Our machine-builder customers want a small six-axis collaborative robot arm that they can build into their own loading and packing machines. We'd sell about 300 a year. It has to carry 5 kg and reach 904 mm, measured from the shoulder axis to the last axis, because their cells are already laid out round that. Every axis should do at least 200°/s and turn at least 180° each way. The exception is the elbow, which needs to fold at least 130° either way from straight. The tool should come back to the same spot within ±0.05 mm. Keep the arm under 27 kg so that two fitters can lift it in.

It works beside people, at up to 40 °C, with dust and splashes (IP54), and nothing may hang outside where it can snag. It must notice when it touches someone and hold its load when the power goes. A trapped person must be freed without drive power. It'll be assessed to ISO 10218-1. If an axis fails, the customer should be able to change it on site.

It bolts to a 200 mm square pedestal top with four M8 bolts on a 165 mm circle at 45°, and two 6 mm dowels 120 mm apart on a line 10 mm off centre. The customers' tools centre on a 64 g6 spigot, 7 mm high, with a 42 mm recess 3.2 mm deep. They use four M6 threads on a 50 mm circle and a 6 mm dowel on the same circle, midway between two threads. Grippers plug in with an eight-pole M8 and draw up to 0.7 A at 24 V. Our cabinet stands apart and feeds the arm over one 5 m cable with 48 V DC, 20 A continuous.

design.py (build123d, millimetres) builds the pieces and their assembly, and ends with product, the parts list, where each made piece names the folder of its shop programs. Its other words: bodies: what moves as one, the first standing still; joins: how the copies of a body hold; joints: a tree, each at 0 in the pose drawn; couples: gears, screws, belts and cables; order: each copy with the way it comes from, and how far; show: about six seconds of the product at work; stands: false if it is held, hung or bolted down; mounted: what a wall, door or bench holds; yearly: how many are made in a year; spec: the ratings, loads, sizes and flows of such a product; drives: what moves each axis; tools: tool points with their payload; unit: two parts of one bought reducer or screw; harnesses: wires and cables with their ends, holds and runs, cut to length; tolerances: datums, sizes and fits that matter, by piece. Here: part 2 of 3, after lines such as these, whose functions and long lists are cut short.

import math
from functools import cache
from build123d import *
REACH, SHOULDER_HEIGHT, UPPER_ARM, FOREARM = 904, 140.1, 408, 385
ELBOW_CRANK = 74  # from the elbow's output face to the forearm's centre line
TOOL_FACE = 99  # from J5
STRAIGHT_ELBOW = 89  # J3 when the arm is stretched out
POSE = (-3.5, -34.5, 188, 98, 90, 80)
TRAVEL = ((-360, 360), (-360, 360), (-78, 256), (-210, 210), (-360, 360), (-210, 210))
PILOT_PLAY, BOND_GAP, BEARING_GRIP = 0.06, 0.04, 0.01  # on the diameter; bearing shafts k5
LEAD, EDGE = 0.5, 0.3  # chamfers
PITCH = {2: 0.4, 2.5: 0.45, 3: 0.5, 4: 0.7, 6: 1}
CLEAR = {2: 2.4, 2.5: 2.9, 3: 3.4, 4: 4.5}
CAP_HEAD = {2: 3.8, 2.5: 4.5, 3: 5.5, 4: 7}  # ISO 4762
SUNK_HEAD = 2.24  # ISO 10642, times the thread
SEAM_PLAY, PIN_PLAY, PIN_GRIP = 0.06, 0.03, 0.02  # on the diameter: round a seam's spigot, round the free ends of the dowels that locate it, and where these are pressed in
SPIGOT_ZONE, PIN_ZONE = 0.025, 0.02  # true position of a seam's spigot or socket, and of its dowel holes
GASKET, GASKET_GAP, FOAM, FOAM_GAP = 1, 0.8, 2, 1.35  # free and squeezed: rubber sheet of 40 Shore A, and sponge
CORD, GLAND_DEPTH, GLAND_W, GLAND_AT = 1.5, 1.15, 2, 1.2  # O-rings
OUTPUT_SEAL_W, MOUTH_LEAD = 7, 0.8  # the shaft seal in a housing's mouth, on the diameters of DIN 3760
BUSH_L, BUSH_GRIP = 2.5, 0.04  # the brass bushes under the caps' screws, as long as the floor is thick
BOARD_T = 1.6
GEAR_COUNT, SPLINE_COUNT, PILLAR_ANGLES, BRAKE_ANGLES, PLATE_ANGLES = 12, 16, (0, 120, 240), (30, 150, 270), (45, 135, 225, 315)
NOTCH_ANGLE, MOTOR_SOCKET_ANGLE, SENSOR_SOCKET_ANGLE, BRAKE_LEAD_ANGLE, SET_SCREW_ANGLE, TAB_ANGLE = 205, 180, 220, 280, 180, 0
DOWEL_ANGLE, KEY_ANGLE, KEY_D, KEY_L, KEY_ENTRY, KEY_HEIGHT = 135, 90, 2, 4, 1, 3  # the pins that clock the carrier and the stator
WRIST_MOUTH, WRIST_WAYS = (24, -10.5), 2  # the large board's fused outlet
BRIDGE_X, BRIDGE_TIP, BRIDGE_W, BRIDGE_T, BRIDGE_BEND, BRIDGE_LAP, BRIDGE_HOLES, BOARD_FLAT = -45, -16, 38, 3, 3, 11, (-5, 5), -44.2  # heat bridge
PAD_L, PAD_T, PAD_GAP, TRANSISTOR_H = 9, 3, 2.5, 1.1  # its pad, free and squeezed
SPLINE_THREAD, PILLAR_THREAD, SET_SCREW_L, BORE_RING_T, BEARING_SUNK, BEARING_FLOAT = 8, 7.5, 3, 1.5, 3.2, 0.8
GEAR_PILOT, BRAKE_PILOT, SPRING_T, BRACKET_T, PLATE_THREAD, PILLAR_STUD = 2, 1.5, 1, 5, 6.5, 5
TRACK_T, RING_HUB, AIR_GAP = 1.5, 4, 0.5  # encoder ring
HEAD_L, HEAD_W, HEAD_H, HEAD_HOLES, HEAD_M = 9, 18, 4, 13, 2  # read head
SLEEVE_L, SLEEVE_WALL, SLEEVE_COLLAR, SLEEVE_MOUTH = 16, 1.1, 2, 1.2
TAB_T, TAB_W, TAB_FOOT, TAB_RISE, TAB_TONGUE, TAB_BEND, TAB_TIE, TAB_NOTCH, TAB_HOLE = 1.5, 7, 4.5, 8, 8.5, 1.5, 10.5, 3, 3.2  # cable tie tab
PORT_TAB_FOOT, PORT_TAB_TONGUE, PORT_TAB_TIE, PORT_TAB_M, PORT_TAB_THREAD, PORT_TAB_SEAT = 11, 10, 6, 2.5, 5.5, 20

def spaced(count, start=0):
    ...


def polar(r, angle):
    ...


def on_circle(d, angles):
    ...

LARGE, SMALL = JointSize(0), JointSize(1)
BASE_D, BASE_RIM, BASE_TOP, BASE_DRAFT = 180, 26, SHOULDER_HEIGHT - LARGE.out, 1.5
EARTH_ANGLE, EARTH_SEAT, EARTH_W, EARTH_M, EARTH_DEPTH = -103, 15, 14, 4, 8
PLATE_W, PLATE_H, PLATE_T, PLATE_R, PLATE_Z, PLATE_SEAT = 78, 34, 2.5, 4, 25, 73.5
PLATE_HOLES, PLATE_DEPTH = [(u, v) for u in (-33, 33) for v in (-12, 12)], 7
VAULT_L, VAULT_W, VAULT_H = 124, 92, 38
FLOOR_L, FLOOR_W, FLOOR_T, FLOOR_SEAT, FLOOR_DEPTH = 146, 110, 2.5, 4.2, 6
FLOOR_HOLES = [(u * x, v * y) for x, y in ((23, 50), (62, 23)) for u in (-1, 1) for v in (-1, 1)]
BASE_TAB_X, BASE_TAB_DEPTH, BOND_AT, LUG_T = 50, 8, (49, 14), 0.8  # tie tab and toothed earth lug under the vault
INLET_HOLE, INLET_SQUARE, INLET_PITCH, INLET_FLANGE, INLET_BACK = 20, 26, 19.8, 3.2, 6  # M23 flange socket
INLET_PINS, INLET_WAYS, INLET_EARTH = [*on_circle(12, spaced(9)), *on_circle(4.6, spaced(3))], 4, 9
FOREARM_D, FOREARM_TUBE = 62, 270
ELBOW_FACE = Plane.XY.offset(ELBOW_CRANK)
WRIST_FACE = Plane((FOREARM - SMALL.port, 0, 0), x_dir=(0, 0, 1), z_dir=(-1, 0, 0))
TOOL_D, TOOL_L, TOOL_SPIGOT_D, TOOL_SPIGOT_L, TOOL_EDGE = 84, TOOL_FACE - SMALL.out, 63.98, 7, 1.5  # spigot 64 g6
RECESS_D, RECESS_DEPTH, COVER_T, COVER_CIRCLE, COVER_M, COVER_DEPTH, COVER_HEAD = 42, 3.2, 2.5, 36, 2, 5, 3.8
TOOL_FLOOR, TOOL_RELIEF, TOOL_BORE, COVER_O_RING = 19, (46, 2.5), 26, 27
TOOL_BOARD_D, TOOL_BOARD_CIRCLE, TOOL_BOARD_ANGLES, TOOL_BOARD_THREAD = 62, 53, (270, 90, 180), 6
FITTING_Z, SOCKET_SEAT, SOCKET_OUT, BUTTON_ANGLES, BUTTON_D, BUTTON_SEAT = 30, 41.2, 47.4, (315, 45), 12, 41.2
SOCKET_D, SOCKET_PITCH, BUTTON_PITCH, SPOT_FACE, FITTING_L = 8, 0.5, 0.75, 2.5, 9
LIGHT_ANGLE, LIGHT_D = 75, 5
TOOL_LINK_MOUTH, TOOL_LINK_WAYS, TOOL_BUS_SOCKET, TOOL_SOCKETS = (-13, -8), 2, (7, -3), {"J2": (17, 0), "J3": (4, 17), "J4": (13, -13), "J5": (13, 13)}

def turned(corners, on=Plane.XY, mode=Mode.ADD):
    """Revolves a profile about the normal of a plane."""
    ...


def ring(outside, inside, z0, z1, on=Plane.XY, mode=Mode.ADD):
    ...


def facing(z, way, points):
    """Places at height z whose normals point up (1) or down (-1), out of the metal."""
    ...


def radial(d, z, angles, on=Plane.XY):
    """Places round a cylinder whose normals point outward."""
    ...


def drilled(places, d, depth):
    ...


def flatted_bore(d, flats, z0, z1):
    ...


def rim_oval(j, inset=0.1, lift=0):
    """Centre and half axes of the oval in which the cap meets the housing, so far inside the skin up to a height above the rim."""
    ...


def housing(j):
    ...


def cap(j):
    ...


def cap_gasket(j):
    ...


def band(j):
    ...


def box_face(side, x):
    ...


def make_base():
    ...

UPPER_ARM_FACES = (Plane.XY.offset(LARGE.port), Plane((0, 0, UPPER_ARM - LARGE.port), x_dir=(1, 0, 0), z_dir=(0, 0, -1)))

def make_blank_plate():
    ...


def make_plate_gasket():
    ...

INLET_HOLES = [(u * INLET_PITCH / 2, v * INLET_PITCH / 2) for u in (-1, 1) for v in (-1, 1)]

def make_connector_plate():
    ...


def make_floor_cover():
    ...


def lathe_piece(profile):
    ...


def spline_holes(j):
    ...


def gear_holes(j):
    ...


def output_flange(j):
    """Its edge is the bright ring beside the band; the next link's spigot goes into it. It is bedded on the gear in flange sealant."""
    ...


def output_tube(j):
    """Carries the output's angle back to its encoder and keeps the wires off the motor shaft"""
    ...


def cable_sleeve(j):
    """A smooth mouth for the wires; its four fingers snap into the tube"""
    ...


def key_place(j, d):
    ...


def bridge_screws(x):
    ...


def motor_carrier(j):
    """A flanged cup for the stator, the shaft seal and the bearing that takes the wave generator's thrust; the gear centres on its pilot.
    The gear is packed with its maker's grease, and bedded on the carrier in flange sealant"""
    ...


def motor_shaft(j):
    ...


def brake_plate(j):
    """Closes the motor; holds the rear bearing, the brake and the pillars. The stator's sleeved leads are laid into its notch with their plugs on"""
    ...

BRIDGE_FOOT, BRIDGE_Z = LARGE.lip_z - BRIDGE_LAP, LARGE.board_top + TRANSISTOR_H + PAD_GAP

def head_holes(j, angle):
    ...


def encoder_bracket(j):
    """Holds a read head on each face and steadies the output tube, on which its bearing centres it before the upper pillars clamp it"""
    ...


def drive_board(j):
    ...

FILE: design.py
def snap_ring(bore, width, thickness, gap=3):
    with BuildPart() as part:
        with BuildSketch():
            Circle(bore / 2 + width)
            Circle(bore / 2, mode=Mode.SUBTRACT)
            with Locations((bore / 2, 0)):
                Rectangle(10, gap, mode=Mode.SUBTRACT)
        extrude(amount=thickness)
    return part.part


def bore_ring(j):
    groove, width = j.bore_ring
    return snap_ring(groove - 2 * width, width, BORE_RING_T, 6)


def o_ring(bore, cord=CORD):
    with BuildPart() as part:
        Torus((bore + cord) / 2, cord / 2)
    return part.part


def output_seal(j):
    """Seals the turning seam. It stands still in the housing's mouth, pressed home on the gear's screw heads; both lips run on the gear's hardened, ground output ring"""
    bore, d, w = j.spline_d, j.gear_d, OUTPUT_SEAL_W
    return lathe_piece([(d + 0.2, 0, LEAD), (d + 0.2, w), (bore - 0.3, w), (bore - 0.3, w - 0.3), (bore + 2, w - 1.5), (bore - 0.6, 2), (bore + 1.5, 1), (bore + 5, 1),
                        (bore + 5, w - 2), (d - 4, w - 2), (d - 4, 0)])


def cap_bush(j):
    """Melted into the cap's floor, it carries the screw's force from head to pillar; the knurl isn't drawn"""
    return lathe_piece([(j.m + 0.2, 0), (j.bush_d, 0, EDGE / 2), (j.bush_d, BUSH_L), (j.m + 0.2, BUSH_L)])


def make_thermal_pad():
    with BuildPart() as part:
        Box(PAD_L, BRIDGE_W, PAD_T, align=(Align.MAX, Align.CENTER, Align.MAX))
    return part.part


def stator(j):
    """Eighteen slots and a keyway; a thermistor is potted in the end windings"""
    with BuildPart() as part:
        turned([(j.stator_bore, 0), (j.stator_d, 0, EDGE), (j.stator_d, j.stack, EDGE), (j.stator_bore, j.stack)])
        with Locations((0, 0, j.stack / 2)), PolarLocations(j.stator_bore / 2, 18, 10):
            Box(2, 2, j.stack, mode=Mode.SUBTRACT)
        with Locations(Rot(0, 0, KEY_ANGLE) * Pos(j.stator_d / 2, 0, j.stack / 2)):
            Box(2 * KEY_ENTRY + 0.4, KEY_D + 0.1, j.stack, mode=Mode.SUBTRACT)
        turned([(j.stator_bore + 3, -j.winding, 1), (j.stator_d - 3.5, -j.winding, 1), (j.stator_d - 3.5, j.stack + j.winding), (j.stator_bore + 3, j.stack + j.winding, 1)])
    return part.part


def rotor(j):
    """Sixteen magnets on a steel ring"""
    with BuildPart() as part:
        turned([(j.rotor_bore, -1), (j.stator_bore - 1.2, -1), (j.stator_bore - 1.2, j.stack + 1), (j.rotor_bore, j.stack + 1, EDGE)])
        with Locations((0, 0, j.stack / 2)), PolarLocations(j.stator_bore / 2, 16, 10):
            Box(5, 1.2, j.stack + 2, mode=Mode.SUBTRACT)
    return part.part


def raceway(d, width):
    return [(d, 0.3 * width), (d - 0.2 * width, width / 2), (d, 0.7 * width)]


def inner_ring(size):
    _, bore, outside, width = size
    land = bore + 0.3 * (outside - bore)
    return lathe_piece([(bore, 0, EDGE), (land, 0), *raceway(land, width), (land, width), (bore, width, EDGE)])


def outer_ring(size):
    """With balls and shields"""
    _, bore, outside, width = size
    gap, land = bore + 0.3 * (outside - bore) + 0.1, outside - 0.3 * (outside - bore)
    return lathe_piece([(gap, EDGE), (land, EDGE), (land, 0), (outside, 0, EDGE), (outside, width, EDGE), (land, width), (land, width - EDGE), (gap, width - EDGE),
                        *raceway(gap, width)[::-1]])


def wave_spring(j):
    """Four waves, a little higher than their gap, press on the outer ring"""
    strip, high = j.spring_strip, SPRING_T + 0.2
    wave = lambda d: Edge.make_spline([(*polar(d / 2, a), (SPRING_T - strip) / 2 + polar((high - strip) / 2, 4 * a)[0]) for a in spaced(32)], periodic=True)
    with BuildPart() as part:
        add(Solid.extrude(Face.make_surface_from_curves(wave(j.bearing[2] - 4), wave(j.bearing[2] - 0.8)), (0, 0, strip)))
    return part.part


def lip_seal(bore, d, width):
    """Its open side, at z = 0, faces the grease"""
    return lathe_piece([(d + 0.1, 0), (d + 0.1, width, LEAD), (bore + 1.5, width), (bore - 0.1, 1.2), (bore + 0.8, 0.5), (bore + 2, 0.5), (bore + 3, width - 1.2), (d - 2.4, width - 1.2), (d - 2.4, 0)])


def brake_body(j):
    """Magnet with coil and springs, armature and counter plate"""
    with BuildPart() as part:
        turned([(j.bearing[2], 0, EDGE), (j.brake_d, 0), (j.brake_d, j.magnet_l), (j.bearing[2], j.magnet_l)])
        ring(j.brake_d, j.bearing[2], j.magnet_l + 0.2, j.magnet_l + 2)
        ring(j.brake_d, j.bearing[2], j.magnet_l + 4, j.brake_l)
        with Locations(*facing(j.brake_l / 2, 1, on_circle(j.brake_circle, [a + 60 for a in BRAKE_ANGLES]))):
            Cylinder(2, j.brake_l)
        drilled(facing(j.brake_l, 1, on_circle(j.brake_circle + 2, BRAKE_ANGLES)), CAP_HEAD[j.m] + 3, j.brake_l - j.magnet_l)
        drilled(facing(j.magnet_l, 1, on_circle(j.brake_circle, BRAKE_ANGLES)), CLEAR[j.m], j.magnet_l)
    return part.part


def brake_disc(j):
    with BuildPart() as part:
        ring(j.shaft_d + 5, 0, 0, 5.95)
        ring(j.brake_circle - CAP_HEAD[j.m] - 1.5, 0, 4.05, 5.95)
        flatted_bore(j.shaft_d + 0.1, j.brake_flats, 0, 6)
    return part.part


def encoder_ring(j, bore, track_z, hub_z):
    """A magnetic track on a hub with a set screw"""
    with BuildPart() as part:
        ring(j.track_d, 0, track_z, track_z + TRACK_T)
        ring(bore + 2 * RING_HUB, 0, hub_z, hub_z + RING_HUB)
        ring(bore + 1.8, 0, 0, RING_HUB)
        turned([(0, 0), (bore + 2 * EDGE, 0), (bore, EDGE), (bore, 2 * RING_HUB), (0, 2 * RING_HUB)], mode=Mode.SUBTRACT)
        drilled(radial(bore + 2 * RING_HUB + 1, hub_z + RING_HUB / 2, [SET_SCREW_ANGLE]), 2.5, RING_HUB + 1)
    return part.part


def make_read_head():
    with BuildPart() as part:
        with BuildSketch():
            RectangleRounded(HEAD_L, HEAD_W, 3)
        extrude(amount=BOARD_T)
        Box(HEAD_L, HEAD_HOLES - 5, HEAD_H, align=(Align.CENTER, Align.CENTER, Align.MIN))
        drilled(facing(BOARD_T, 1, [(0, HEAD_HOLES / 2), (0, -HEAD_HOLES / 2)]), CLEAR[HEAD_M], BOARD_T)
    return part.part


def make_inlet():
    """M23 flange socket for the cable from the cabinet."""
    with BuildPart() as part:
        with BuildSketch():
            RectangleRounded(INLET_SQUARE, INLET_SQUARE, 3)
        extrude(amount=INLET_FLANGE)
        turned([(0, -INLET_BACK), (INLET_HOLE - 0.4, -INLET_BACK, LEAD), (INLET_HOLE - 0.4, 1), (21, 1), (21, 10), (23, 10, LEAD), (23, 20, LEAD), (19, 20), (19, 8), (0, 8)])
        with Locations(*facing(11, 1, INLET_PINS)):
            Cylinder(0.75, 8)
        drilled(facing(INLET_FLANGE, 1, INLET_HOLES), CLEAR[2.5], INLET_FLANGE)
    return part.part


def make_tool_socket():
    """M8, eight poles."""
    high = SOCKET_OUT - SOCKET_SEAT
    with BuildPart() as part:
        turned([(0, -FITTING_L), (SOCKET_D, -FITTING_L, EDGE), (SOCKET_D, 0), (SOCKET_D + 2, 0), (SOCKET_D + 2, high, EDGE), (7.5, high), (7.5, 1), (5.6, 1), (5.6, high - 1), (0, high - 1)])
        drilled(facing(high - 1, 1, [(0, 0), *on_circle(3.8, spaced(7))]), 0.7, 3)
    return part.part


def make_button():
    """Body and plunger as one"""
    return lathe_piece([(0, -FITTING_L), (BUTTON_D, -FITTING_L, EDGE), (BUTTON_D, 0), (BUTTON_D + 2, 0), (BUTTON_D + 2, 1, LEAD), (9.4, 1), (9.4, 0.4), (9, 0.4), (9, 1.2, EDGE), (0, 1.2)])


def make_status_light():
    return lathe_piece([(0, -FITTING_L), (LIGHT_D - BOND_GAP, -FITTING_L, EDGE), (LIGHT_D - BOND_GAP, 0.6, LEAD), (0, 0.6)])


# ================================================================ standard parts
KEY = {2: 1.5, 2.5: 2, 3: 2.5, 4: 3}


def screw(standard, m, length):
    head = {"ISO4762": [(m, 0), (CAP_HEAD[m], 0), (CAP_HEAD[m], m, m / 10), (0, m)],
            "ISO10642": [(m, (1 - SUNK_HEAD) * m / 2), (SUNK_HEAD * m, 0), (0, 0)],
            "ISO7046": [(m, (m - COVER_HEAD) / 2), (COVER_HEAD, 0), (0, 0)],
            "ISO7380": [(m, 0), (1.9 * m, 0), (1.9 * m, 0.55 * m), (0, 0.55 * m)],
            "ISO4026": [(m, 0), (0, 0)]}[standard]
    top = head[-1][1]
    with BuildPart() as part:
        turned([(0, -length), (m, -length, m / 10), *head])
        if standard == "ISO7380":
            fillet(part.edges().sort_by(Axis.Z)[-1], m / 2)
        with BuildSketch(Plane.XY.offset(top)):
            if standard == "ISO7046":
                Rectangle(m, m / 4)
                Rectangle(m / 4, m)
            else:
                RegularPolygon({"ISO4762": KEY[m], "ISO4026": m / 2}.get(standard, KEY[m] - 0.5) / 2, 6, major_radius=False)
        extrude(amount=-0.44 * m, mode=Mode.SUBTRACT)
    return part.part


def pillar(j, length, stud=PILLAR_STUD):
    """A hexagon spacer with a stud at one end and a thread in the other"""
    with BuildPart() as part:
        with BuildSketch():
            RegularPolygon(j.pillar_af / 2, 6, major_radius=False, rotation=30)
        extrude(amount=length)
        turned([(0, -stud), (j.m, -stud, EDGE), (j.m, 0), (0, 0)])
        drilled(facing(length, 1, [(0, 0)]), j.m, PILLAR_THREAD)
    return part.part


def pin(d, length):
    return lathe_piece([(0, 0), (d, 0, d / 10), (d, length, d / 10), (0, length)])


# ================================================================ the made pieces of both joint sizes
def make_large_housing():
    return housing(LARGE)


def make_large_cap():
    return cap(LARGE)


def make_large_cap_gasket():
    return cap_gasket(LARGE)


def make_large_band():
    return band(LARGE)


def make_large_output_flange():
    return output_flange(LARGE)


def make_large_output_tube():
    return output_tube(LARGE)


def make_large_cable_sleeve():
    return cable_sleeve(LARGE)


def make_large_motor_carrier():
    return motor_carrier(LARGE)


def make_large_motor_shaft():
    return motor_shaft(LARGE)


def make_large_brake_plate():
    return brake_plate(LARGE)


def make_large_encoder_bracket():
    return encoder_bracket(LARGE)


def make_large_drive_board():
    return drive_board(LARGE)


def make_small_housing():
    return housing(SMALL)


def make_small_cap():
    return cap(SMALL)


def make_small_cap_gasket():
    return cap_gasket(SMALL)


def make_small_band():
    return band(SMALL)


def make_small_output_flange():
    return output_flange(SMALL)


def make_small_output_tube():
    return output_tube(SMALL)


def make_small_cable_sleeve():
    return cable_sleeve(SMALL)


def make_small_motor_carrier():
    return motor_carrier(SMALL)


def make_small_motor_shaft():
    return motor_shaft(SMALL)


def make_small_brake_plate():
    return brake_plate(SMALL)


def make_small_encoder_bracket():
    return encoder_bracket(SMALL)


def make_small_drive_board():
    return drive_board(SMALL)


# ================================================================ the chain of axes
def across(output, j):
    """The housing whose port sits on an output face."""
    return output * j.port_face.location.inverse()


OUT1 = Pos(0, 0, SHOULDER_HEIGHT)
HOUSING1 = OUT1 * Rot(0, 0, POSE[0] - 90)
OUT2 = HOUSING1 * LARGE.port_face.location * Pos(0, 0, LARGE.out)
HOUSING2 = OUT2 * Rot(0, 0, 180 + POSE[1])
UPPER_ARM_AT = HOUSING2 * LARGE.port_face.location * Pos(0, 0, -LARGE.port)
HOUSING3 = HOUSING2 * Pos(UPPER_ARM, 0, 0) * Rot(0, 0, 180)
OUT3 = HOUSING3 * Rot(0, 0, 180 + POSE[2] - STRAIGHT_ELBOW)
FOREARM_AT = OUT3 * Pos(0, 0, -LARGE.out - ELBOW_CRANK)
HOUSING4 = across(FOREARM_AT * WRIST_FACE.location, SMALL)
OUT4 = HOUSING4 * Rot(0, 0, 180 + POSE[3])
HOUSING5 = across(OUT4 * SMALL.out_face.location, SMALL)
OUT5 = HOUSING5 * Rot(0, 0, 180 + POSE[4])
HOUSING6 = across(OUT5 * SMALL.out_face.location, SMALL)
OUT6 = HOUSING6 * Rot(0, 0, POSE[5])
TOOL_AT = OUT6 * Pos(0, 0, -TOOL_FACE)

# ================================================================ copies, joins and order of assembly
LINKS = ("base", "shoulder", "upper arm", "forearm", "wrist 1", "wrist 2", "tool")
PLACES, BODIES, JOINS = {}, {link: [] for link in LINKS}, []


def point(frame, *p):
    return [round(v, 4) for v in (frame * Pos(*p)).position]


def way(frame, *v):
    return [round(c, 6) for c in (frame * Pos(*v)).position - frame.position]


def place(piece, body, *places):
    """Sets copies of a piece on a body, and gives their names."""
    first = len(PLACES.setdefault(piece, [])) + 1
    PLACES[piece] += places
    names = [f"{piece}-{first + k}" for k in range(len(places))]
    BODIES.setdefault(body, []).extend(names)
    return names


def put(copies, frame, side=1, travel=40):
    return {"put": list(copies), "from": way(frame, 0, 0, side), "travel": travel}


def screws(piece, body, frame, places, travel=20):
    """Steps that drive screws: one for those that lie parallel, or one each.
    All are set with medium threadlocker, which also seals them, but for the earth screw and the caps' screws: it would craze PC-ABS."""
    places = [frame * p for p in places]
    names = place(piece, body, *places)
    if all((p.z_axis.direction - places[0].z_axis.direction).length < 1e-6 for p in places):
        return [put(names, places[0], 1, travel)]
    return [put([name], p, 1, travel) for name, p in zip(names, places)]


def screw_name(kind, m, length):
    return f"{kind} M{m}x{length}"


def stretched(piece, body, at):
    return {"put": place(piece, body, at), "in_place": "opened"}  # a closed ring of rubber, stretched over its seat


def doweled(j, holder, body, face):
    """Presses the dowels into a socket. Alone they bear the peak torque: 1.1 kN and 105 MPa on each hole in a large seam, 0.5 and 85 in a small one."""
    names = place(f"{j.name} pin", body, *[face * p for p in facing(j.socket_depth + j.pin_seat - j.pin_l, 1, j.pins)])
    JOINS.extend([name, holder, "press"] for name in names)
    return put(names, face, -1, 25)


class Servo:
    """One joint: its copies and joins, and the steps that build it on the bench."""

    def __init__(self, number, j, case, output, case_body, output_body):
        self.name, self.j, self.case, self.output, self.body = f"J{number}", j, case, output, case_body
        self.rotor_body, self.copy = f"J{number} rotor", {}
        name, copy, rotor_body = self.name, self.copy, self.rotor_body

        def one(piece, body=case_body, z=0, frame=case):
            names = place(f"{j.name} {piece}", body, frame * Pos(0, 0, z))
            copy[piece] = names[0]
            return names

        def join(a, b, how):
            JOINS.append([copy[a], copy[b], how])

        def bearing(kind, z, body, **tight):
            """A ring that isn't named floats along its seat."""
            rings = one(f"{kind} inner ring", body, z) + one(f"{kind} outer ring", z=z)
            for side, (seat, how) in tight.items():
                join(f"{kind} {side} ring", seat, how)
            return rings

        def sleeve(z, side):
            names = one("cable sleeve", output_body, frame=case * facing(z, -side, [(0, 0)])[0])
            join("cable sleeve", "output tube", "snap")
            return put(names, case, side, 30)

        def pillars(piece, z, d, angles):
            names = place(f"{j.name} {piece}", case_body, *[case * Rot(0, 0, a) * Pos(d / 2, 0, z) for a in angles])
            copy[piece] = names[0]
            return put(names, case, 1, 30)

        def set_screw(body, bore, z):
            return screws("Set screw", body, case, radial(bore + 2 * SET_SCREW_L, z + RING_HUB / 2, [SET_SCREW_ANGLE]), 6)

        def group(title, steps, side, travel):
            return [{"group": f"{name} {title}", "steps": steps}, put([f"@{name} {title}"], case, side, travel)]

        shaft = [{"put": one("motor shaft", rotor_body)}, put(one("rotor", rotor_body, j.stack_z), case, -1, 75)]
        key_at = case * key_place(j, j.stator_d - 2 * KEY_ENTRY)[0]
        copy["key"], = place("Stator pin", case_body, key_at)
        steps = [{"put": one("motor carrier")}, put(one("pin", z=j.carrier_z, frame=case * Pos(*j.dowel_at)), case, -1, 15), put([copy["key"]], key_at, 1, 10),
                 put(one("stator", z=j.stack_z), case, 1, 50),
                 put(bearing("motor bearing", j.front_z, rotor_body, inner=("motor shaft", "press"), outer=("motor carrier", "glue")), case, 1, 60),
                 put(one("bore snap ring", z=j.front_top), case, 1, 60), *group("shaft", shaft, 1, 90),
                 put(one("shaft snap ring", rotor_body, j.front_z - j.clip_t), case, -1), put(one("shaft seal", z=j.seal_z), case, -1),
                 put(bearing("motor bearing", j.rear_z, rotor_body, inner=("motor shaft", "press")), case),
                 put(one("wave spring", z=j.rear_z + j.bearing[3]), case), put(one("brake plate"), case),
                 *screws(screw_name("Countersunk screw", j.m, 8), case_body, case, radial(j.carrier_d, j.plate_screw_z, PLATE_ANGLES)),
                 put(one("brake", z=j.brake_z) + one("brake disc", rotor_body, j.disc_z), case),
                 *screws(screw_name("Cap screw", j.m, j.brake_screw), case_body, case, facing(j.brake_z + j.magnet_l, 1, on_circle(j.brake_circle, BRAKE_ANGLES)), 30),
                 put(one("motor encoder ring", rotor_body, j.track_z), case), *set_screw(rotor_body, j.end_d - 0.03, j.track_z + TRACK_T),
                 pillars("lower pillar", j.brake_z, j.pillar_circle, PILLAR_ANGLES)]

        bracket, self.heads = [{"put": one("encoder bracket", z=j.bracket_z)}], []
        bracket.append(put(bearing("tube bearing", j.bracket_top - j.tube_bearing[3], output_body, outer=("encoder bracket", "glue")), case))
        for angle, z, side in zip(j.head_angles, (j.bracket_z, j.bracket_top), (-1, 1)):
            self.heads += place("Read head", case_body, case * Rot(0, 0, angle) * facing(z, side, [(j.head_r, 0)])[0])
            bracket += [put(self.heads[-1:], case, side, 15), *screws(screw_name("Cap screw", HEAD_M, 5), case_body, case, facing(z + side * BOARD_T, side, head_holes(j, angle)))]

        flange = [{"put": one("output flange", output_body, frame=output)}, doweled(j, copy["output flange"], output_body, output * j.out_face.location),
                  put(one("tip seal", output_body, frame=case * facing(j.boss_z, -1, [(0, 0)])[0]), case, 1, 20),
                  put(one("output tube", output_body), case, 1, 20), sleeve(j.nose_z, -1), sleeve(j.tube_top, 1)]
        steps = [{"put": one("housing")}, *group("motor", steps, -1, 140),
                 put(one("gear case") + one("gear output", output_body, frame=output) + one("wave generator", rotor_body), case, -1, 50),
                 put(one("circlip", rotor_body, j.cam_z - j.clip_t), case, -1, 20),
                 *screws(screw_name("Cap screw", j.gear_m, j.gear_screw), case_body, case, facing(j.carrier_z - j.race_l, -1, gear_holes(j)), 60),
                 put(one("output seal", frame=case * facing(j.gear_head_z, -1, [(0, 0)])[0]), case, -1, 25), *group("output", flange, -1, 140),
                 *screws(screw_name("Cap screw", j.gear_m, j.spline_screw), output_body, output, facing(j.nose_z, -1, spline_holes(j)), 30),
                 *group("encoder bracket", bracket, 1, 40), pillars("upper pillar", j.bracket_top, j.pillar_circle, PILLAR_ANGLES),
                 put(one("output encoder ring", output_body, j.bracket_top), case),
                 *set_screw(output_body, j.tube_bearing[1], j.bracket_top + AIR_GAP),
                 put(one("drive board", z=j.board_z), case)]

        self.tab_at = case * Rot(0, 0, TAB_ANGLE) * Pos(j.pillar_circle / 2, 0, j.board_top)
        copy["tie tab"], = place("Tie tab", case_body, self.tab_at)
        seats = [Pos(*polar(j.pillar_circle / 2, a), j.board_top + TAB_T * (a == TAB_ANGLE)) for a in PILLAR_ANGLES]
        steps += [put([copy["tie tab"]], case), *screws(screw_name("Cap screw", j.m, 8), case_body, case, seats), pillars("cap pillar", j.room_z, j.cap_circle, j.cap_angles)]
        if j is LARGE:
            copy["heat bridge"], copy["pad"] = place("Heat bridge", case_body, case) + place("Thermal pad", case_body, case * Pos(BRIDGE_TIP, 0, BRIDGE_Z))
            steps += [*group("heat bridge", [{"put": [copy["heat bridge"]]}, put([copy["pad"]], case, -1, 10)], 1, 70),
                      *screws(screw_name("Cap screw", j.m, 10), case_body, case, bridge_screws(BRIDGE_X - BRIDGE_T))]
            join("pad", "heat bridge", "glue")
        self.port_tab_at = case * j.port_tab
        copy["port tab"], = place("Port tab", case_body, self.port_tab_at)
        steps += [put([copy["port tab"]], self.port_tab_at), *screws(screw_name("Cap screw", PORT_TAB_M, 6), case_body, self.port_tab_at, [Pos(0, 0, TAB_T)], 30)]
        self.unit = {"group": name, "steps": steps}
        for pair in (("stator", "motor carrier", "glue"), ("shaft seal", "motor carrier", "press"), ("rotor", "motor shaft", "glue"), ("circlip", "motor shaft", "snap"),
                     ("shaft snap ring", "motor shaft", "snap"), ("bore snap ring", "motor carrier", "snap"), ("output tube", "output flange", "glue"),
                     ("tip seal", "output flange", "press"), ("wave generator", "motor shaft", "glue"), ("pin", "motor carrier", "glue"), ("key", "motor carrier", "glue"),
                     ("output seal", "housing", "press")):
            join(*pair)

    def capped(self):
        """The cap's screws go in dry (M3 0.5 N m, M2.5 0.3) and clamp brass on brass."""
        j, case = self.j, self.case
        gasket = place(f"{j.name} cap gasket", self.body, case * j.cut.location * Pos(rim_oval(j)[0], 0, -(FOAM + FOAM_GAP) / 2))
        cover, = place(f"{j.name} cap", self.body, case)
        bushes = place(f"{j.name} cap bush", self.body, *[case * p for p in facing(j.cap_seat - BUSH_L, 1, on_circle(j.cap_circle, j.cap_angles))])
        JOINS.extend([bush, cover, "press"] for bush in bushes)
        return [put(gasket, case, 1, 80), {"group": f"{self.name} cap", "steps": [{"put": [cover]}, put(bushes, case, 1, 25)]}, put([f"@{self.name} cap"], case, 1, 80),
                *screws(screw_name("Sealing screw", j.m, 8), self.body, case, facing(j.cap_seat, 1, on_circle(j.cap_circle, j.cap_angles)), 30)]


def seam(j, face, body, unit, side):
    """Adds a unit at a face whose normal points into the socket: O-ring, unit, screws, band. It brings the socket (1) or the spigot (-1).
    The faces are held together while the screws are tightened crosswise (M4 3 N m, M2.5 0.7): each head seats all round and draws the socket's wall onto the spigot."""
    dressing = [stretched(f"{j.name} O-ring", body, face * Pos(0, 0, GLAND_AT + GLAND_W / 2))]
    return [*dressing * (side > 0), {**unit, "steps": unit["steps"] + dressing * (side < 0)}, put(["@" + unit["group"]], face, side, 30),
            *screws(screw_name("Countersunk screw", j.seam_m, j.seam_screw), body, face, radial(j.groove_d, j.seam_at, j.seam_angles), 12),
            stretched(f"{j.name} band", body, face * Pos(0, 0, j.ring_w))]


def hatch(side, plate):
    """A plate on one of the base's boxes, with its gasket and screws."""
    seat = box_face(side, PLATE_SEAT).location
    return [put(place("Plate gasket", "base", seat * Pos(0, 0, (GASKET_GAP - GASKET) / 2)), seat), put([plate], seat),
            *screws("Button screw", "base", seat, facing(GASKET_GAP + PLATE_T, 1, PLATE_HOLES))]


WORLD = Location()
for piece, body, at in (("Base", "base", WORLD), ("Upper arm", "upper arm", UPPER_ARM_AT), ("Forearm", "forearm", FOREARM_AT), ("Tool flange", "tool", TOOL_AT)):
    place(piece, body, at)
SERVOS = J1, J2, J3, J4, J5, J6 = (
    Servo(1, LARGE, HOUSING1, OUT1, "shoulder", "base"), Servo(2, LARGE, HOUSING2, OUT2, "upper arm", "shoulder"), Servo(3, LARGE, HOUSING3, OUT3, "upper arm", "forearm"),
    Servo(4, SMALL, HOUSING4, OUT4, "forearm", "wrist 1"), Servo(5, SMALL, HOUSING5, OUT5, "wrist 1", "wrist 2"), Servo(6, SMALL, HOUSING6, OUT6, "wrist 2", "tool"))

PLATE_AT = box_face(1, PLATE_SEAT + GASKET_GAP).location
INLET_AT = PLATE_AT * Pos(0, 0, PLATE_T)
BASE_TAB_AT = facing(VAULT_H, -1, [(BASE_TAB_X, 0)])[0]
TOOL_TAB_AT = TOOL_AT * Rot(0, 0, TOOL_BOARD_ANGLES[0]) * Pos(TOOL_BOARD_CIRCLE / 2, 0, TOOL_FLOOR + BOARD_T)
SOCKET_AT, = [TOOL_AT * p for p in radial(2 * SOCKET_SEAT, FITTING_Z, [0])]
BUTTONS_AT = [TOOL_AT * p for p in radial(2 * BUTTON_SEAT, FITTING_Z, BUTTON_ANGLES)]
LIGHT_AT, = [TOOL_AT * p for p in radial(TOOL_D, FITTING_Z, [LIGHT_ANGLE])]
BASE_TAB, = place("Tie tab", "base", BASE_TAB_AT)
TOOL_TAB, = place("Tie tab", "tool", TOOL_TAB_AT)
EARTH_SCREW, = place(screw_name("Cap screw", EARTH_M, 8), "base", *facing(VAULT_H - LUG_T, -1, [BOND_AT]))
FLOOR_Z = FLOOR_SEAT - GASKET_GAP - FLOOR_T

INLET_UNIT = {"group": "inlet", "steps": [{"put": place("Connector plate", "base", PLATE_AT)}, put(place("Inlet", "base", INLET_AT), INLET_AT),
                                          *screws(screw_name("Sealing screw", 2.5, 6), "base", INLET_AT, facing(INLET_FLANGE, 1, INLET_HOLES), 30)]}
TOOL_END = {"group": "tool end", "steps": [
    {"put": ["Tool flange-1"]}, put(place("Tool board", "tool", TOOL_AT * Pos(0, 0, TOOL_FLOOR)), TOOL_AT), put([TOOL_TAB], TOOL_AT),
    *screws(screw_name("Cap screw", 2.5, 6), "tool", TOOL_AT, [Pos(*polar(TOOL_BOARD_CIRCLE / 2, a), TOOL_FLOOR + BOARD_T + TAB_T * (k == 0)) for k, a in enumerate(TOOL_BOARD_ANGLES)], 40),
    put(place("Tool socket", "tool", SOCKET_AT), SOCKET_AT), *[put(place("Button", "tool", at), at) for at in BUTTONS_AT], put(place("Status light", "tool", LIGHT_AT), LIGHT_AT),
    put(place("Cover O-ring", "tool", TOOL_AT * Pos(0, 0, RECESS_DEPTH + COVER_T + GLAND_DEPTH / 2)), TOOL_AT, -1),
    put(place("Centre cover", "tool", TOOL_AT * Pos(0, 0, RECESS_DEPTH)), TOOL_AT, -1),
    *screws("Cover screw", "tool", TOOL_AT, facing(RECESS_DEPTH, -1, on_circle(COVER_CIRCLE, spaced(4))))]}
UPPER_ARM_STEPS = [{"put": ["Upper arm-1"]}, *[doweled(LARGE, "Upper arm-1", "upper arm", UPPER_ARM_AT * face.location) for face in UPPER_ARM_FACES]]
FOREARM_STEPS = [{"put": ["Forearm-1"]}, doweled(SMALL, "Forearm-1", "forearm", FOREARM_AT * WRIST_FACE.location)]

ORDER = [
    {"put": ["Base-1"]}, put([BASE_TAB], BASE_TAB_AT), *screws(screw_name("Cap screw", 3, 8), "base", BASE_TAB_AT, [Pos(0, 0, TAB_T)]),
    INLET_UNIT, *hatch(1, "@inlet"), put([EARTH_SCREW], WORLD, -1, 20),
    *seam(LARGE, OUT1 * LARGE.out_face.location, "base", J1.unit, 1),
    *seam(LARGE, OUT2 * LARGE.out_face.location, "shoulder", J2.unit, 1),
    *seam(LARGE, HOUSING2 * LARGE.port_face.location, "upper arm", {"group": "upper arm", "steps": UPPER_ARM_STEPS}, 1),
    *seam(LARGE, HOUSING3 * LARGE.port_face.location, "upper arm", J3.unit, -1),
    *seam(LARGE, OUT3 * LARGE.out_face.location, "forearm", {"group": "forearm", "steps": FOREARM_STEPS}, -1),
    *seam(SMALL, HOUSING4 * SMALL.port_face.location, "forearm", J4.unit, -1),
    *seam(SMALL, OUT4 * SMALL.out_face.location, "wrist 1", J5.unit, -1),
    *seam(SMALL, OUT5 * SMALL.out_face.location, "wrist 2", J6.unit, -1),
    *seam(SMALL, OUT6 * SMALL.out_face.location, "tool", TOOL_END, -1),
    *[step for servo in SERVOS for step in servo.capped()],
    *hatch(-1, *place("Blank plate", "base", box_face(-1, PLATE_SEAT + GASKET_GAP).location)),
    put(place("Floor gasket", "base", Pos(0, 0, FLOOR_SEAT - (GASKET + GASKET_GAP) / 2)), WORLD, -1, 10), put(place("Floor cover", "base", Pos(0, 0, FLOOR_Z)), WORLD, -1, 10),
    *screws(screw_name("Countersunk screw", 3, 8), "base", WORLD, facing(FLOOR_Z, -1, FLOOR_HOLES)),
]
JOINS.append(["Status light-1", "Tool flange-1", "glue"])

# ================================================================ wiring
# Two rails come from the cabinet through the M23 inlet and are chained from board to board. The inlet's earth pin has a screw of its own in the base.
#   +48V, 18.75 A (900 W, which the controller shares out; 40 A for a second) behind a 20 A slow fuse: bridges and logic. Four AWG20 pairs carry it as far as J3.
#     There a 12 A slow fuse on the board guards the wrist's two AWG20 or three AWG24 pairs: 3 x 170 W and the tool take 11 to 12 A at most, 22 A for a second.
#   SAFE, 48 V 4 A behind a 2 A fuse: the only source of the brake coils and of the gate drivers. Its two wires run with the CAN bus.
#     It carries 1.25 A at most: six cold coils 1.02, the gate supplies 0.04, and the controllers 0.19 when +48V sags or is off.
# Stop: the stop button lets the motors brake the arm. Its safety relay opens SAFE within 0.5 s whatever the firmware does: the gates go dead and the
#   brakes' springs close, and no motor can feed that rail back. The contactors cut +48V a second later, so the encoders count until the arm stands.
#   All else on SAFE lies behind diodes, so the coils empty through their 24 V Zener diodes: the brakes close in 30 ms, in which the loaded tool sinks 4 mm.
#   The cabinet's brake chopper (52 V) lies on the arm's side of the contactors; a suppressor on each board takes what is left if a fuse opens.
# Moving without drive power: a hold-to-run key on a 7 m lead feeds SAFE from the cabinet's backup battery, through mirror contacts that close only with the contactors open.
#   Before a board then releases its brake, it turns on the bridge's three low-side transistors: the shorted windings let the arm sink slowly.
# On each drive board, by step-down converters: 12 V 20 mA from SAFE for the gates, and 3.3 V (0.35 A of 1) from +48V or SAFE for the controller and the encoders.
#   Motor: three-phase bridge (100 V), MR30 lead; large 13 A (19 peak), small 3 A (7 peak). Brake: low-side switch, GH 2 lead.
#   Motor and output encoder: two SSI inputs, GH 4 leads. Winding thermistor: analogue input, GH 3 lead; a second one lies beside the bridge.
#   The GH sockets stand on top of the board, and the motor's under its edge where the housing's rim is lowest.
# On the tool board: 24 V 1 A for the light and the M8 socket (0.8 A, and six signals), 3.3 V for the two buttons, each on a GH lead; the light's has three ways, so no button fits its socket.
LINK_AMPS, SAFE_AMPS = (18.75, 18.75, 18.75, 12, 8.5, 4.5, 0.6), 1.25
LINK_WIRES = ((4, 20), (4, 20), (4, 20), (2, 20), (3, 24), (3, 24), (2, 20))  # pairs and their AWG: more and thinner ones where the wrist's tubes are short
PHASE_AMPS, BRAKE_WATTS = {LARGE: 13, SMALL: 3}, {LARGE: 10, SMALL: 5}
BUS_NETS, SENSOR_NETS = ("SAFE", "SAFE", None, "CANH", "CANL"), ("T_MOTOR", None, "GND")
BUS_COLOURS, INLET_BUS = {"SAFE": "orange", "CANH": "yellow", "CANL": "green"}, {"SAFE": 10, "CANH": 11, "CANL": 12}
TOOL_NETS = {"Tool": ("AI1", "AI2", "DI1", "DI2", "DO1", "DO2", "GND", "+24V"), "Light": ("+24V", None, "LIGHT"), "Button 1": ("BUTTON1", "GND"), "Button 2": ("BUTTON2", "GND")}
# Each link is tied untwisted with its joint at mid-travel, each tie over a turn of silicone tape
# Through a joint all wires are fine-stranded and lie loose, so each takes the twist alone; CAN's two are laid two open turns round each other.
# They rise along the axis past the sleeve, and their slack arches under the cap. Degrees a metre at the end of travel, from sleeve to far tie, and what the wire bears:
#   J5 3230 on AWG24 (3440) and AWG26 (3950); J2 2530 on AWG20 (2550); the others 2100 at most.
# Free lengths; pairs are for the power wires and for the bus.
LINK_LENGTHS = ((245, 240), (190, 190), (350, 346), (575, 570), (147, 143), (147, 143), (160, 158))
LENGTHS = {LARGE: dict(tube=(50, 29), wrist=(24, 29), port=(105, 110), motor=39, sensor=80, brake=65, heads=(50, 45)),
           SMALL: dict(tube=(33, 27), port=(70, 80), motor=30, sensor=70, brake=60, heads=(45, 36))}
INLET_LENGTHS, EARTH_LENGTH, TOOL_LENGTHS, TOOL_LEADS = (32, 32), 82, (29, 38), (18, 19, 18, 18)
ARCH = {LARGE: 2.5, SMALL: 1}  # of the slack, above the tie
CONTACT_AMPS = 6  # of a four-way Micro-Fit on AWG20
LANES, TUBE_LANES, WIRE_R, BUS_R = (-1.2, 2.3), {LARGE: (-3.4, 5), SMALL: (-2.2, 3.2)}, {20: 1.3, 24: 1}, 1.1  # where the two lie across a tab and in a tube; the radius of one pair of power wires, and of the bus


def points(frame, *places):
    return [point(frame, *p) for p in places]


def link_plug(board, ref, out):
    return {"board": board, "ref": ref, "out": out, "keyed": "marked in and out; both have the same pin order"}


def tab_tie(tab, frame, bus, r):
    return {"tie": tab, "at": point(frame, -TAB_TIE, LANES[bus], TAB_RISE + r), "along": way(frame, 1, 0, 0)}


# Half of a link between two boards, for the power wires or the bus: plug, run from the plug to its tie, tie, and the way on from there. r: the bundle's radius.
def by_tube(servo, bus, r, abreast):
    """Along the tube the two wind gently round each other, until they lie abreast as on the far tab."""
    j, case, board, lane = servo.j, servo.case, servo.copy["drive board"], LANES[bus]
    tie, high = j.pillar_circle / 2 - TAB_TIE, j.board_top + TAB_RISE + r
    wind, top, bottom = Vector(way(case, 0, 1, 0)).get_signed_angle(abreast, Vector(way(case, 0, 0, 1))), j.tube_top - 8, j.nose_z - SLEEVE_COLLAR
    ref, length, (x, y) = ("J10", "wrist", WRIST_MOUTH) if servo is J3 else ("J1", "tube", j.link_mouth)
    plug, bow = ((link_plug(board, "J8", way(case, 0, 0, 1)), (tie + 7, j.bus_sockets[0][1] - 2, high + 2)) if bus else
                 (link_plug(board, ref, way(case, 1, 0, 0)), (max(x + 8, tie) + abs(y) / 2, y / 2, high - 2)))
    return (plug, [LENGTHS[j][length][bus], point(case, *bow)], tab_tie(servo.copy["tie tab"], servo.tab_at, bus, r),
            points(case, (tie / 2.5, lane, high + ARCH[j]), (tie / 12, lane, high - tie / 5), *[(*polar(TUBE_LANES[j][bus], 90 + wind * n / 4), top + (bottom - top) * n / 4) for n in range(5)]))


def by_port(servo, bus, r, abreast=None):
    j, case, board, gap = servo.j, servo.case, servo.copy["drive board"], (servo.j.board_d + servo.j.room_d) / 4
    if bus:
        x, y = j.bus_sockets[1]
        edge = math.degrees(math.atan2(y, x))
        plug, down = link_plug(board, "J9", way(case, 0, 0, 1)), [(*polar(gap - 1, edge), j.board_top + 8), (*polar(gap, edge), j.board_z - 2), (gap + 1, 3 if j is LARGE else 1, j.brake_z)]
    else:
        edge = -math.degrees(math.asin(j.link_mouth[1] / gap))
        plug, down = link_plug(board, "J2", way(case, 1, 0, 0)), [(*polar(gap, edge), j.board_z - 2), (gap + 1, -4, j.brake_z)]
    return (plug, [LENGTHS[j]["port"][bus], *points(case, *down)],
            {"tie": servo.copy["port tab"], "at": point(servo.port_tab_at, -PORT_TAB_FOOT - TAB_T - r, LANES[bus], PORT_TAB_TIE), "along": way(case, 1, 0, 0)}, [])


def by_inlet(bus, r):
    back = {"on": "Inlet-1", "by": "solder", "at": point(INLET_AT, 0, 0, -INLET_BACK), "out": way(INLET_AT, 0, 0, -1),
            "pins": {str(k): point(INLET_AT, *p, -INLET_BACK) for k, p in enumerate(INLET_PINS, 1) if (k in INLET_BUS.values()) == bus}}
    return back, [INLET_LENGTHS[bus]], {**tab_tie(BASE_TAB, BASE_TAB_AT, bus, r), "after": "@inlet"}, [[16, -LANES[bus], VAULT_H - 2], [4, -LANES[bus], BASE_TOP - 4]]


def by_tool(bus, r):
    (x, y), high = TOOL_LINK_MOUTH, TOOL_FLOOR + BOARD_T + TAB_RISE + r
    plug, bow = ((link_plug("Tool board-1", "J6", way(TOOL_AT, 0, 0, 1)), (TOOL_BUS_SOCKET[0], -23, high + 3)) if bus else
                 (link_plug("Tool board-1", "J1", way(TOOL_AT, 0, -1, 0)), (x / 2, y - 8 + x / 2, high - 2)))
    return plug, [TOOL_LENGTHS[bus], point(TOOL_AT, *bow)], tab_tie(TOOL_TAB, TOOL_TAB_AT, bus, r), [point(TOOL_AT, LANES[bus], -5, high + 4)]


def ways(half, servo=None):
    """The poles of each sign at that end of a link."""
    if servo is None:
        return INLET_WAYS if half is by_inlet else TOOL_LINK_WAYS
    return WRIST_WAYS if (half, servo) == (by_tube, J3) else servo.j.link_ways


def link(k, name, unit, fixed, loose, then, between=()):
    """Two harnesses side by side, whose plugs pass the sleeves. The fixed half is fitted to its unit on the bench, the loose half once the links are joined."""
    (pairs, gauge), harnesses = LINK_WIRES[k], []
    power_tie, bus_tie = (Vector(fixed[0](*fixed[1:], bus, 0)[2]["at"]) for bus in (0, 1))
    abreast = (bus_tie - power_tie).normalized()
    nets = ("+48V>WRIST" if loose == (by_tube, J3) else "+48V", "red"), ("GND", "black")
    power = [[net, f"a.{n + row * ways(*fixed)}", f"b.{n + row * ways(*loose)}", f"AWG{gauge} flex PTFE {colour}", round(LINK_AMPS[k] / pairs, 2)]
             for row, (net, colour) in enumerate(nets) for n in range(1, pairs + 1)]
    signals = [[net, f"a.{INLET_BUS[net] if fixed[0] is by_inlet else n}", f"b.{n}", f"AWG26 flex PTFE {BUS_COLOURS[net]}", SAFE_AMPS / 2 if net == "SAFE" else 0.05]
               for n, net in enumerate(BUS_NETS, 1) if net and not (net == "SAFE" and fixed[0] is by_tool)]
    for bus, (kind, wires, r, cover) in enumerate((("power", power, WIRE_R[gauge] * math.sqrt(pairs), {}), ("bus", signals, BUS_R, {"cover": "twisted"}))):
        (a, a_run, a_tie, a_way), (b, b_run, b_tie, b_way) = fixed[0](*fixed[1:], bus, r), loose[0](loose[1], bus, r, abreast)
        lane = [point(Pos(abreast * TUBE_LANES[LARGE][bus]), *p) for p in between]
        if loose == (by_tube, J3) and not bus:
            a["amps"] = b["amps"] = CONTACT_AMPS
        b, b_tie = {**b, "after": then}, b_tie if loose[0] is by_port else {**b_tie, "after": then}
        runs = ["a", *a_run, "tie a"], ["tie a", LINK_LENGTHS[k][bus], *a_way, *lane, *b_way[::-1], "tie b"], ["b", *b_run, "tie b"]
        harnesses.append({"name": f"{name} {kind}", "after": unit["steps"][-1]["put"][-1], "ends": {"a": a, "b": b}, "holds": {"tie a": a_tie, "tie b": b_tie}, "wires": wires,
                          "runs": [{"via": run, **over} for run, over in zip(runs, (cover, {}, cover))]})
    if loose[0] is by_port:  # no joint lies between the ties
        harnesses[0]["runs"][1]["cover"] = "ties"
    if loose[1] is J3:  # the bus stays twisted along both arms: the elbow gives it 780 degrees a metre of the 860 that it bears so
        harnesses[1]["runs"][1]["cover"] = "twisted"
    return harnesses


def earthed(power, bus):
    power["ends"]["earth"] = {"on": EARTH_SCREW, "by": f"ring M{EARTH_M}", "at": [*BOND_AT, VAULT_H], "out": [-1, 0, 0], "row": [0, 0, -1], "after": EARTH_SCREW}
    power["runs"].append(["a", EARTH_LENGTH, [40, 6, 18], [22, 12, 24], "earth"])
    power["wires"].append(["PE", f"a.{INLET_EARTH}", "earth.1", "AWG16 flex green-yellow"])
    return power, bus


def lead(name, unit, frame, board, ref, run, size, nets, colours, amps, cover="twisted", **plug):
    """The wires that a bought unit comes with, which leave it along the frame's z. They go in with the unit, and are plugged once the board is on."""
    pins = [(n, net) for n, net in enumerate(nets, 1) if net]
    return {"name": name, "after": unit,
            "ends": {"unit": {"on": unit, "by": "lead", "at": point(frame, 0, 0, 0), "out": way(frame, 0, 0, 1), "row": way(frame, 0, 1, 0)},
                     "plug": {"board": board, "ref": ref, "after": unit if board == "Tool board-1" else board, **plug}},
            "runs": [{"via": ["unit", *run, "plug"], "cover": cover}],
            "wires": [[net, f"unit.{k}", f"plug.{n}", f"{size} {colour}", amps] for k, ((n, net), colour) in enumerate(zip(pins, colours.split()), 1)]}


def joint_leads(servo):
    j, case, board, length, stator = servo.j, servo.case, servo.copy["drive board"], LENGTHS[servo.j], servo.copy["stator"]
    notch = case * Rot(0, 0, NOTCH_ANGLE) * Pos(j.lead_r, 0, j.stack_z + j.stack + j.winding)
    coil = case * radial(j.brake_d, j.brake_z + j.magnet_l / 2, [BRAKE_LEAD_ANGLE])[0]
    over_edge = lambda angle: points(case, (*polar(j.board_d / 2 + 2.5, angle), j.board_z - 1), (*polar(j.board_d / 2 + 1.5, angle), j.board_top + 8))
    return [lead(f"{servo.name} motor", stator, notch * Pos(0, -1.2), board, "J3", [length["motor"]], "AWG16 PTFE" if j is LARGE else "AWG22 PTFE", "UVW", "brown black grey", PHASE_AMPS[j],
                 "sleeve", out=way(case, 0, 0, -1)),
            lead(f"{servo.name} thermistor", stator, notch * Pos(1, j.notch_w / 2 - 2), board, "J7", [length["sensor"], *over_edge(SENSOR_SOCKET_ANGLE)], "AWG28 PTFE", SENSOR_NETS, "white black", 0.01, "sleeve"),
            lead(f"{servo.name} brake", servo.copy["brake"], coil, board, "J4", [length["brake"], *over_edge(BRAKE_LEAD_ANGLE)], "AWG26 PTFE", ("SAFE", "BRAKE"), "orange blue", round(BRAKE_WATTS[j] / 48, 2)),
            *[lead(f"{servo.name} {kind} encoder", servo.heads[k], case * radial(2 * j.head_r + HEAD_L, z, [j.head_angles[k]])[0], board, f"J{5 + k}", [length["heads"][k], *over_edge(j.head_angles[k])],
                   "AWG28 PTFE", ("+3V3", "GND", "CLOCK", f"DATA{k + 1}"), "red black white blue", 0.1, keyed="numbered sleeves on the leads")
              for k, (kind, z) in enumerate((("motor", j.bracket_z - HEAD_H / 2), ("output", j.bracket_top + HEAD_H / 2)))]]


TOOL_FITTINGS = (("Tool socket-1", SOCKET_AT, "white brown green yellow grey pink blue red"), ("Status light-1", LIGHT_AT, "red black"),
                 *[(f"Button-{k}", at, "white black") for k, at in enumerate(BUTTONS_AT, 1)])
HARNESSES = [
    *earthed(*link(0, "Inlet to J1", INLET_UNIT, (by_inlet,), (by_tube, J1), "@J1")),
    *link(1, "J1 to J2", J1.unit, (by_port, J1), (by_tube, J2), "@J2"),
    *link(2, "J2 to J3", J2.unit, (by_port, J2), (by_port, J3), "@J3", points(UPPER_ARM_AT, *[(*polar(30, 90 * k), UPPER_ARM / 2 + 40 * k) for k in range(-2, 3)])),
    *link(3, "J3 to J4", J4.unit, (by_port, J4), (by_tube, J3), "@J4", points(FOREARM_AT, (FOREARM_TUBE, 0, 0), (90, 0, 2), (18, 0, 28))),
    *link(4, "J4 to J5", J5.unit, (by_port, J5), (by_tube, J4), "@J5"),
    *link(5, "J5 to J6", J6.unit, (by_port, J6), (by_tube, J5), "@J6"),
    *link(6, "J6 to tool", TOOL_END, (by_tool,), (by_tube, J6), "@tool end"),
    *[harness for servo in SERVOS for harness in joint_leads(servo)],
    *[lead(f"{name} lead", unit, at * Pos(0, 0, -FITTING_L) * Rot(180, 0, 0), "Tool board-1", ref, [length], "AWG28 PTFE", nets, colours, 0.8 if name == "Tool" else 0.1,
           fitted_in_place=True, keyed="numbered sleeves on the leads")
      for (name, nets), ref, (unit, at, colours), length in zip(TOOL_NETS.items(), TOOL_SOCKETS, TOOL_FITTINGS, TOOL_LEADS)],
]

# ================================================================ pieces
BLUE, WHITE = "#1668bd paint", "#dcdcdc plastic"
CASTING, BAR, SHEET, STRIP = "aluminium A356", "aluminium 6061-T6", "aluminium 5052-H32", "structural steel S355"
PURE = "aluminium 1050-H14"
SPONGE = "foam"  # closed-cell silicone sponge with an adhesive back


def made(material, finish, *names):
    return {name: {"folder": name.lower().replace(" ", "_"), "material": material, "finish": finish} for name in names}


def thread(male, d, start, end, pitch=None):
    return {"male": male, "d": d, "pitch": pitch or PITCH[d], "from": list(start), "to": list(end)}


def joint_pieces(j):
    column = (LARGE, SMALL).index(j)
    named = lambda *pieces: [f"{j.name} {piece}" for piece in pieces]
    pick = lambda large, small: (large, small)[column]

    def bought(piece, name, material, finish, grams, **more):
        return {f"{j.name} {piece}": {"bought": name, "material": material, "finish": finish, "grams": grams[column], **more}}

    def spacer(piece, length, grams, stud=PILLAR_STUD):
        threads = [thread(True, j.m, (0, 0, 0), (0, 0, -stud)), thread(False, j.m, (0, 0, length), (0, 0, length - PILLAR_THREAD))]
        return bought(piece, f"hexagon spacer M{j.m} x {length}, male-female", "brass", "brass", grams, threads=threads)

    gear = f"strain wave reducer, high-torque hat type, size {j.gear_size}, 100:1, with crossed roller bearing and a hardened, ground seal track"
    motor = f"frameless brushless motor {j.stator_d} x {j.stack}, 48 V {pick('700 W, 1.76 N m', '170 W, 0.39 N m')}, with winding thermistor"
    brake = f"spring-applied brake {j.brake_d} x {j.brake_l}, 48 V {BRAKE_WATTS[j]} W, {pick(2.5, 0.5)} N m, closing in 30 ms"
    motor_bearing, tube_bearing = "ball bearing {}-ZZ C3, {} x {} x {}".format(*j.bearing), "ball bearing {}-ZZ, {} x {} x {}".format(*j.tube_bearing)
    return {
        **made(CASTING, BLUE, *named("housing")), **made("PC-ABS", WHITE, *named("cap")), **made(SPONGE, "#dcdcdc rubber", *named("cap gasket")),
        **made("rubber NBR", "black rubber", *named("band")), **made(BAR, "aluminium", *named("output flange", "motor carrier", "brake plate", "encoder bracket")),
        **made("stainless steel 304", "stainless steel", *named("output tube")), **made("acetal (POM)", "white plastic", *named("cable sleeve")),
        **made("alloy steel 42CrMo4", "steel", *named("motor shaft")), **made("FR4", "green", *named("drive board")),
        **bought("gear case", gear, "steel", "steel", (600, 215)),
        **bought("gear output", gear, "steel", "steel", (600, 250), threads=[thread(False, j.gear_m, (*p, j.spline_z), (*p, j.spline_z + SPLINE_THREAD)) for p in spline_holes(j)]),
        **bought("wave generator", gear, "steel", "steel", (150, 50)),
        **bought("stator", motor, "steel", "copper", (590, 170)), **bought("rotor", motor, "steel", "blackened steel", (200, 45)),
        **bought("brake", brake, "steel", "blackened steel", (280, 80)), **bought("brake disc", brake, "steel", "dark grey paint", (25, 12)),
        **bought("motor bearing inner ring", motor_bearing, "steel", "steel", (9, 3)), **bought("motor bearing outer ring", motor_bearing, "steel", "steel", (16, 4)),
        **bought("tube bearing inner ring", tube_bearing, "steel", "steel", (2, 1.7)), **bought("tube bearing outer ring", tube_bearing, "steel", "steel", (4, 2.8)),
        **bought("wave spring", f"wave washer for a {j.bearing[2]} bore, {j.spring_strip} thick, {j.spring_free} high when free, 40 N", "spring steel", "blackened steel", (0.78, 0.47), flexible=True),
        **bought("circlip", f"circlip DIN 471 {j.end_d} x {j.clip_t}", "spring steel", "blackened steel", (3, 1.6), flexible=True),
        **bought("shaft snap ring", f"snap ring for shafts SW {j.shaft_d}", "spring steel", "blackened steel", (2.6, 1.3), flexible=True),
        **bought("bore snap ring", f"snap ring for bores SB {j.bearing[2]}", "spring steel", "blackened steel", (3.3, 2.5), flexible=True),
        **bought("shaft seal", f"shaft lip seal {j.shaft_d} x {j.seal[0]} x {j.seal[1]} NBR", "rubber NBR", "black rubber", (4, 2)),
        **bought("tip seal", f"shaft lip seal {j.tip_d} x {j.tip_seal[0]} x {j.tip_seal[1]} NBR", "rubber NBR", "black rubber", (2.6, 2)),
        **bought("output seal", f"shaft lip seal {j.spline_d} x {j.gear_d} x {OUTPUT_SEAL_W} NBR, with dust lip", "rubber NBR", "black rubber", (32, 20)),
        **bought("cap bush", f"knurled heat-set compression limiter for M{j.m}, {j.bush_d} x {BUSH_L}", "brass", "brass", (0.17, 0.12)),
        **bought("motor encoder ring", f"magnetic encoder ring {j.track_d}, bore {j.end_d}", "aluminium", "dark grey paint", (14, 9),
                 threads=[thread(False, 2.5, *[(*polar(j.end_d / 2 + r, SET_SCREW_ANGLE), TRACK_T + RING_HUB / 2) for r in (RING_HUB, 0)])]),
        **bought("output encoder ring", f"magnetic encoder ring {j.track_d}, bore {j.tube_bearing[1]}", "aluminium", "dark grey paint", (15, 10),
                 threads=[thread(False, 2.5, *[(*polar(j.tube_bearing[1] / 2 + r, SET_SCREW_ANGLE), AIR_GAP + RING_HUB / 2) for r in (RING_HUB, 0)])]),
        **spacer("lower pillar", j.lower_pillar, (4.5, 3)), **spacer("upper pillar", j.upper_pillar, (2, 1.5), PILLAR_STUD + BRACKET_T), **spacer("cap pillar", j.cap_pillar, (14, 9)),
        f"{j.name} pin": {"bought": f"ISO2338 {j.pin_d}x{j.pin_l}"}, f"{j.name} O-ring": {"bought": f"ORING {j.o_ring}x{CORD}"},
    }


PIECES = {
    **made(CASTING, BLUE, "Base", "Upper arm", "Forearm"), **made(SHEET, "black paint", "Blank plate", "Connector plate", "Floor cover"),
    **made("rubber NBR", "black rubber", "Plate gasket", "Floor gasket"), **made(STRIP, "zinc steel", "Tie tab", "Port tab"),
    **made(BAR, "aluminium", "Tool flange", "Centre cover"), **made("FR4", "green", "Tool board"), **joint_pieces(LARGE), **joint_pieces(SMALL),
    **made(PURE, "aluminium", "Heat bridge"), "Stator pin": {"bought": f"ISO2338 {KEY_D}x{KEY_L}"},
    "Thermal pad": {"bought": f"insulating thermal gap pad {PAD_L} x {BRIDGE_W} x {PAD_T}, self-adhesive", "material": "silicone", "finish": "grey rubber", "grams": 3},
    "Read head": {"bought": "absolute magnetic encoder read head with non-volatile multi-turn counter, SSI, 3.3 V, with lead", "material": "FR4", "finish": "black plastic", "grams": 2},
    "Inlet": {"bought": "M23 flange socket with its gasket, 11 poles and earth, 48 V, 8 A a pole, IP67", "material": "brass", "finish": "nickel", "grams": 40},
    "Tool socket": {"bought": "M8 panel socket, 8 poles, with leads, IP67", "material": "brass", "finish": "nickel", "grams": 6,
                    "threads": [thread(True, SOCKET_D, (0, 0, 0), (0, 0, -FITTING_L), SOCKET_PITCH)]},
    "Button": {"bought": "sealed flat push button 12, 24 V 0.1 A, with leads", "material": "stainless steel", "finish": "stainless steel", "grams": 5,
               "threads": [thread(True, BUTTON_D, (0, 0, 0), (0, 0, -FITTING_L), BUTTON_PITCH)]},
    "Status light": {"bought": "sealed indicator LED 5, green, 24 V, with leads", "material": "PC", "finish": "#58c878 plastic", "grams": 0.5},
    "Cover screw": {"bought": "cross-head countersunk screw ISO 7046 M2 x 6", "material": "stainless steel", "finish": "stainless steel", "grams": 0.2,
                    "threads": [thread(True, COVER_M, (0, 0, -1), (0, 0, -6))]},
    # The O-ring that a sealing screw carries under its head isn't drawn
    **{screw_name("Sealing screw", m, length): {"bought": f"socket head cap screw M{m} x {length}, self-sealing under the head", "material": "stainless steel", "finish": "stainless steel",
                                                "grams": grams, "threads": [thread(True, m, (0, 0, 0), (0, 0, -length))]} for m, length, grams in ((2.5, 6, 0.5), (2.5, 8, 0.6), (3, 8, 0.9))},
    "Cover O-ring": {"bought": f"ORING {COVER_O_RING}x{CORD}"},
    "Button screw": {"bought": "ISO7380 M3x8", "finish": "stainless steel"}, "Set screw": {"bought": f"ISO4026 M2.5x{SET_SCREW_L}"},
    **{name: {"bought": name.replace("Cap screw", "ISO4762").replace("Countersunk screw", "ISO10642")} for name in PLACES if name.startswith(("Cap screw", "Countersunk screw"))},
}


def seam_fits(j, face, male, placed=True):
    """One half of a seam: its spigot or socket, and its four dowel holes. The long arms keep the mill's usual positions"""
    fit = lambda at, d, size, zone: {"at": point(face.location, *at), "d": d, "size": size, **({"position": zone} if placed else {})}
    holes = lambda d, z: [fit((*p, z), d, "H7", PIN_ZONE) for p in j.pins]
    if male:
        return [fit((0, 0, z), j.spigot_d - SEAM_PLAY, "js7", SPIGOT_ZONE) for z in (GLAND_AT / 2, j.seam_at)] + holes(j.pin_d + PIN_PLAY, j.spigot_l - 1)
    return [fit((0, 0, j.seam_at), j.spigot_d, "JS7", SPIGOT_ZONE)] + holes(j.pin_d - PIN_GRIP, j.socket_depth + 1)


SEAM_FITS = {"Base": seam_fits(LARGE, Plane.XY.offset(BASE_TOP), True), "Tool flange": seam_fits(SMALL, Plane.XY.offset(TOOL_L), True),
             "Upper arm": [fit for face in UPPER_ARM_FACES for fit in seam_fits(LARGE, face, False, placed=False)],
             "Forearm": seam_fits(LARGE, ELBOW_FACE, True, placed=False) + seam_fits(SMALL, WRIST_FACE, False, placed=False),
             **{f"{j.name} housing": seam_fits(j, j.port_face, True) for j in (LARGE, SMALL)},
             **{f"{j.name} output flange": seam_fits(j, j.out_face, False) for j in (LARGE, SMALL)}}


def hinge(k, servo):
    return {"name": servo.name, "type": "hinge", "on": LINKS[k], "moves": LINKS[k + 1], "at": point(servo.case, 0, 0, servo.j.carrier_z - servo.j.race_l / 2),
            "axis": way(servo.case, 0, 0, 1), "range": [end - POSE[k] for end in TRAVEL[k]]}


def posed(*angles, seconds):
    return {"move": {servo.name: angle - drawn for servo, angle, drawn in zip(SERVOS, angles, POSE)}, "seconds": seconds}


def tool_down(turn, lean, elbow, spin, seconds):
    return posed(turn, lean, elbow, lean + elbow - STRAIGHT_ELBOW - 90, 90, spin, seconds=seconds)


# Rated torque is the motor's through the gear at 80% (large: 142, cut to the gear's limit for average torque); the peak is the gear's limit for starts and stops.
DRIVES = {LARGE: {"rated": 140, "peak": 204, "speed": 225}, SMALL: {"rated": 31, "peak": 70, "speed": 250}}


def copies(name, piece):
    return [at * piece for at in PLACES[name]]


if __name__ == "__main__":
    assembly = Compound(children=[
        *copies("Base", make_base()),  # Base
        *copies("Blank plate", make_blank_plate()),  # Blank plate
        *copies("Connector plate", make_connector_plate()),  # Connector plate
        *copies("Plate gasket", make_plate_gasket()),  # Plate gasket
        *copies("Floor cover", make_floor_cover()),  # Floor cover
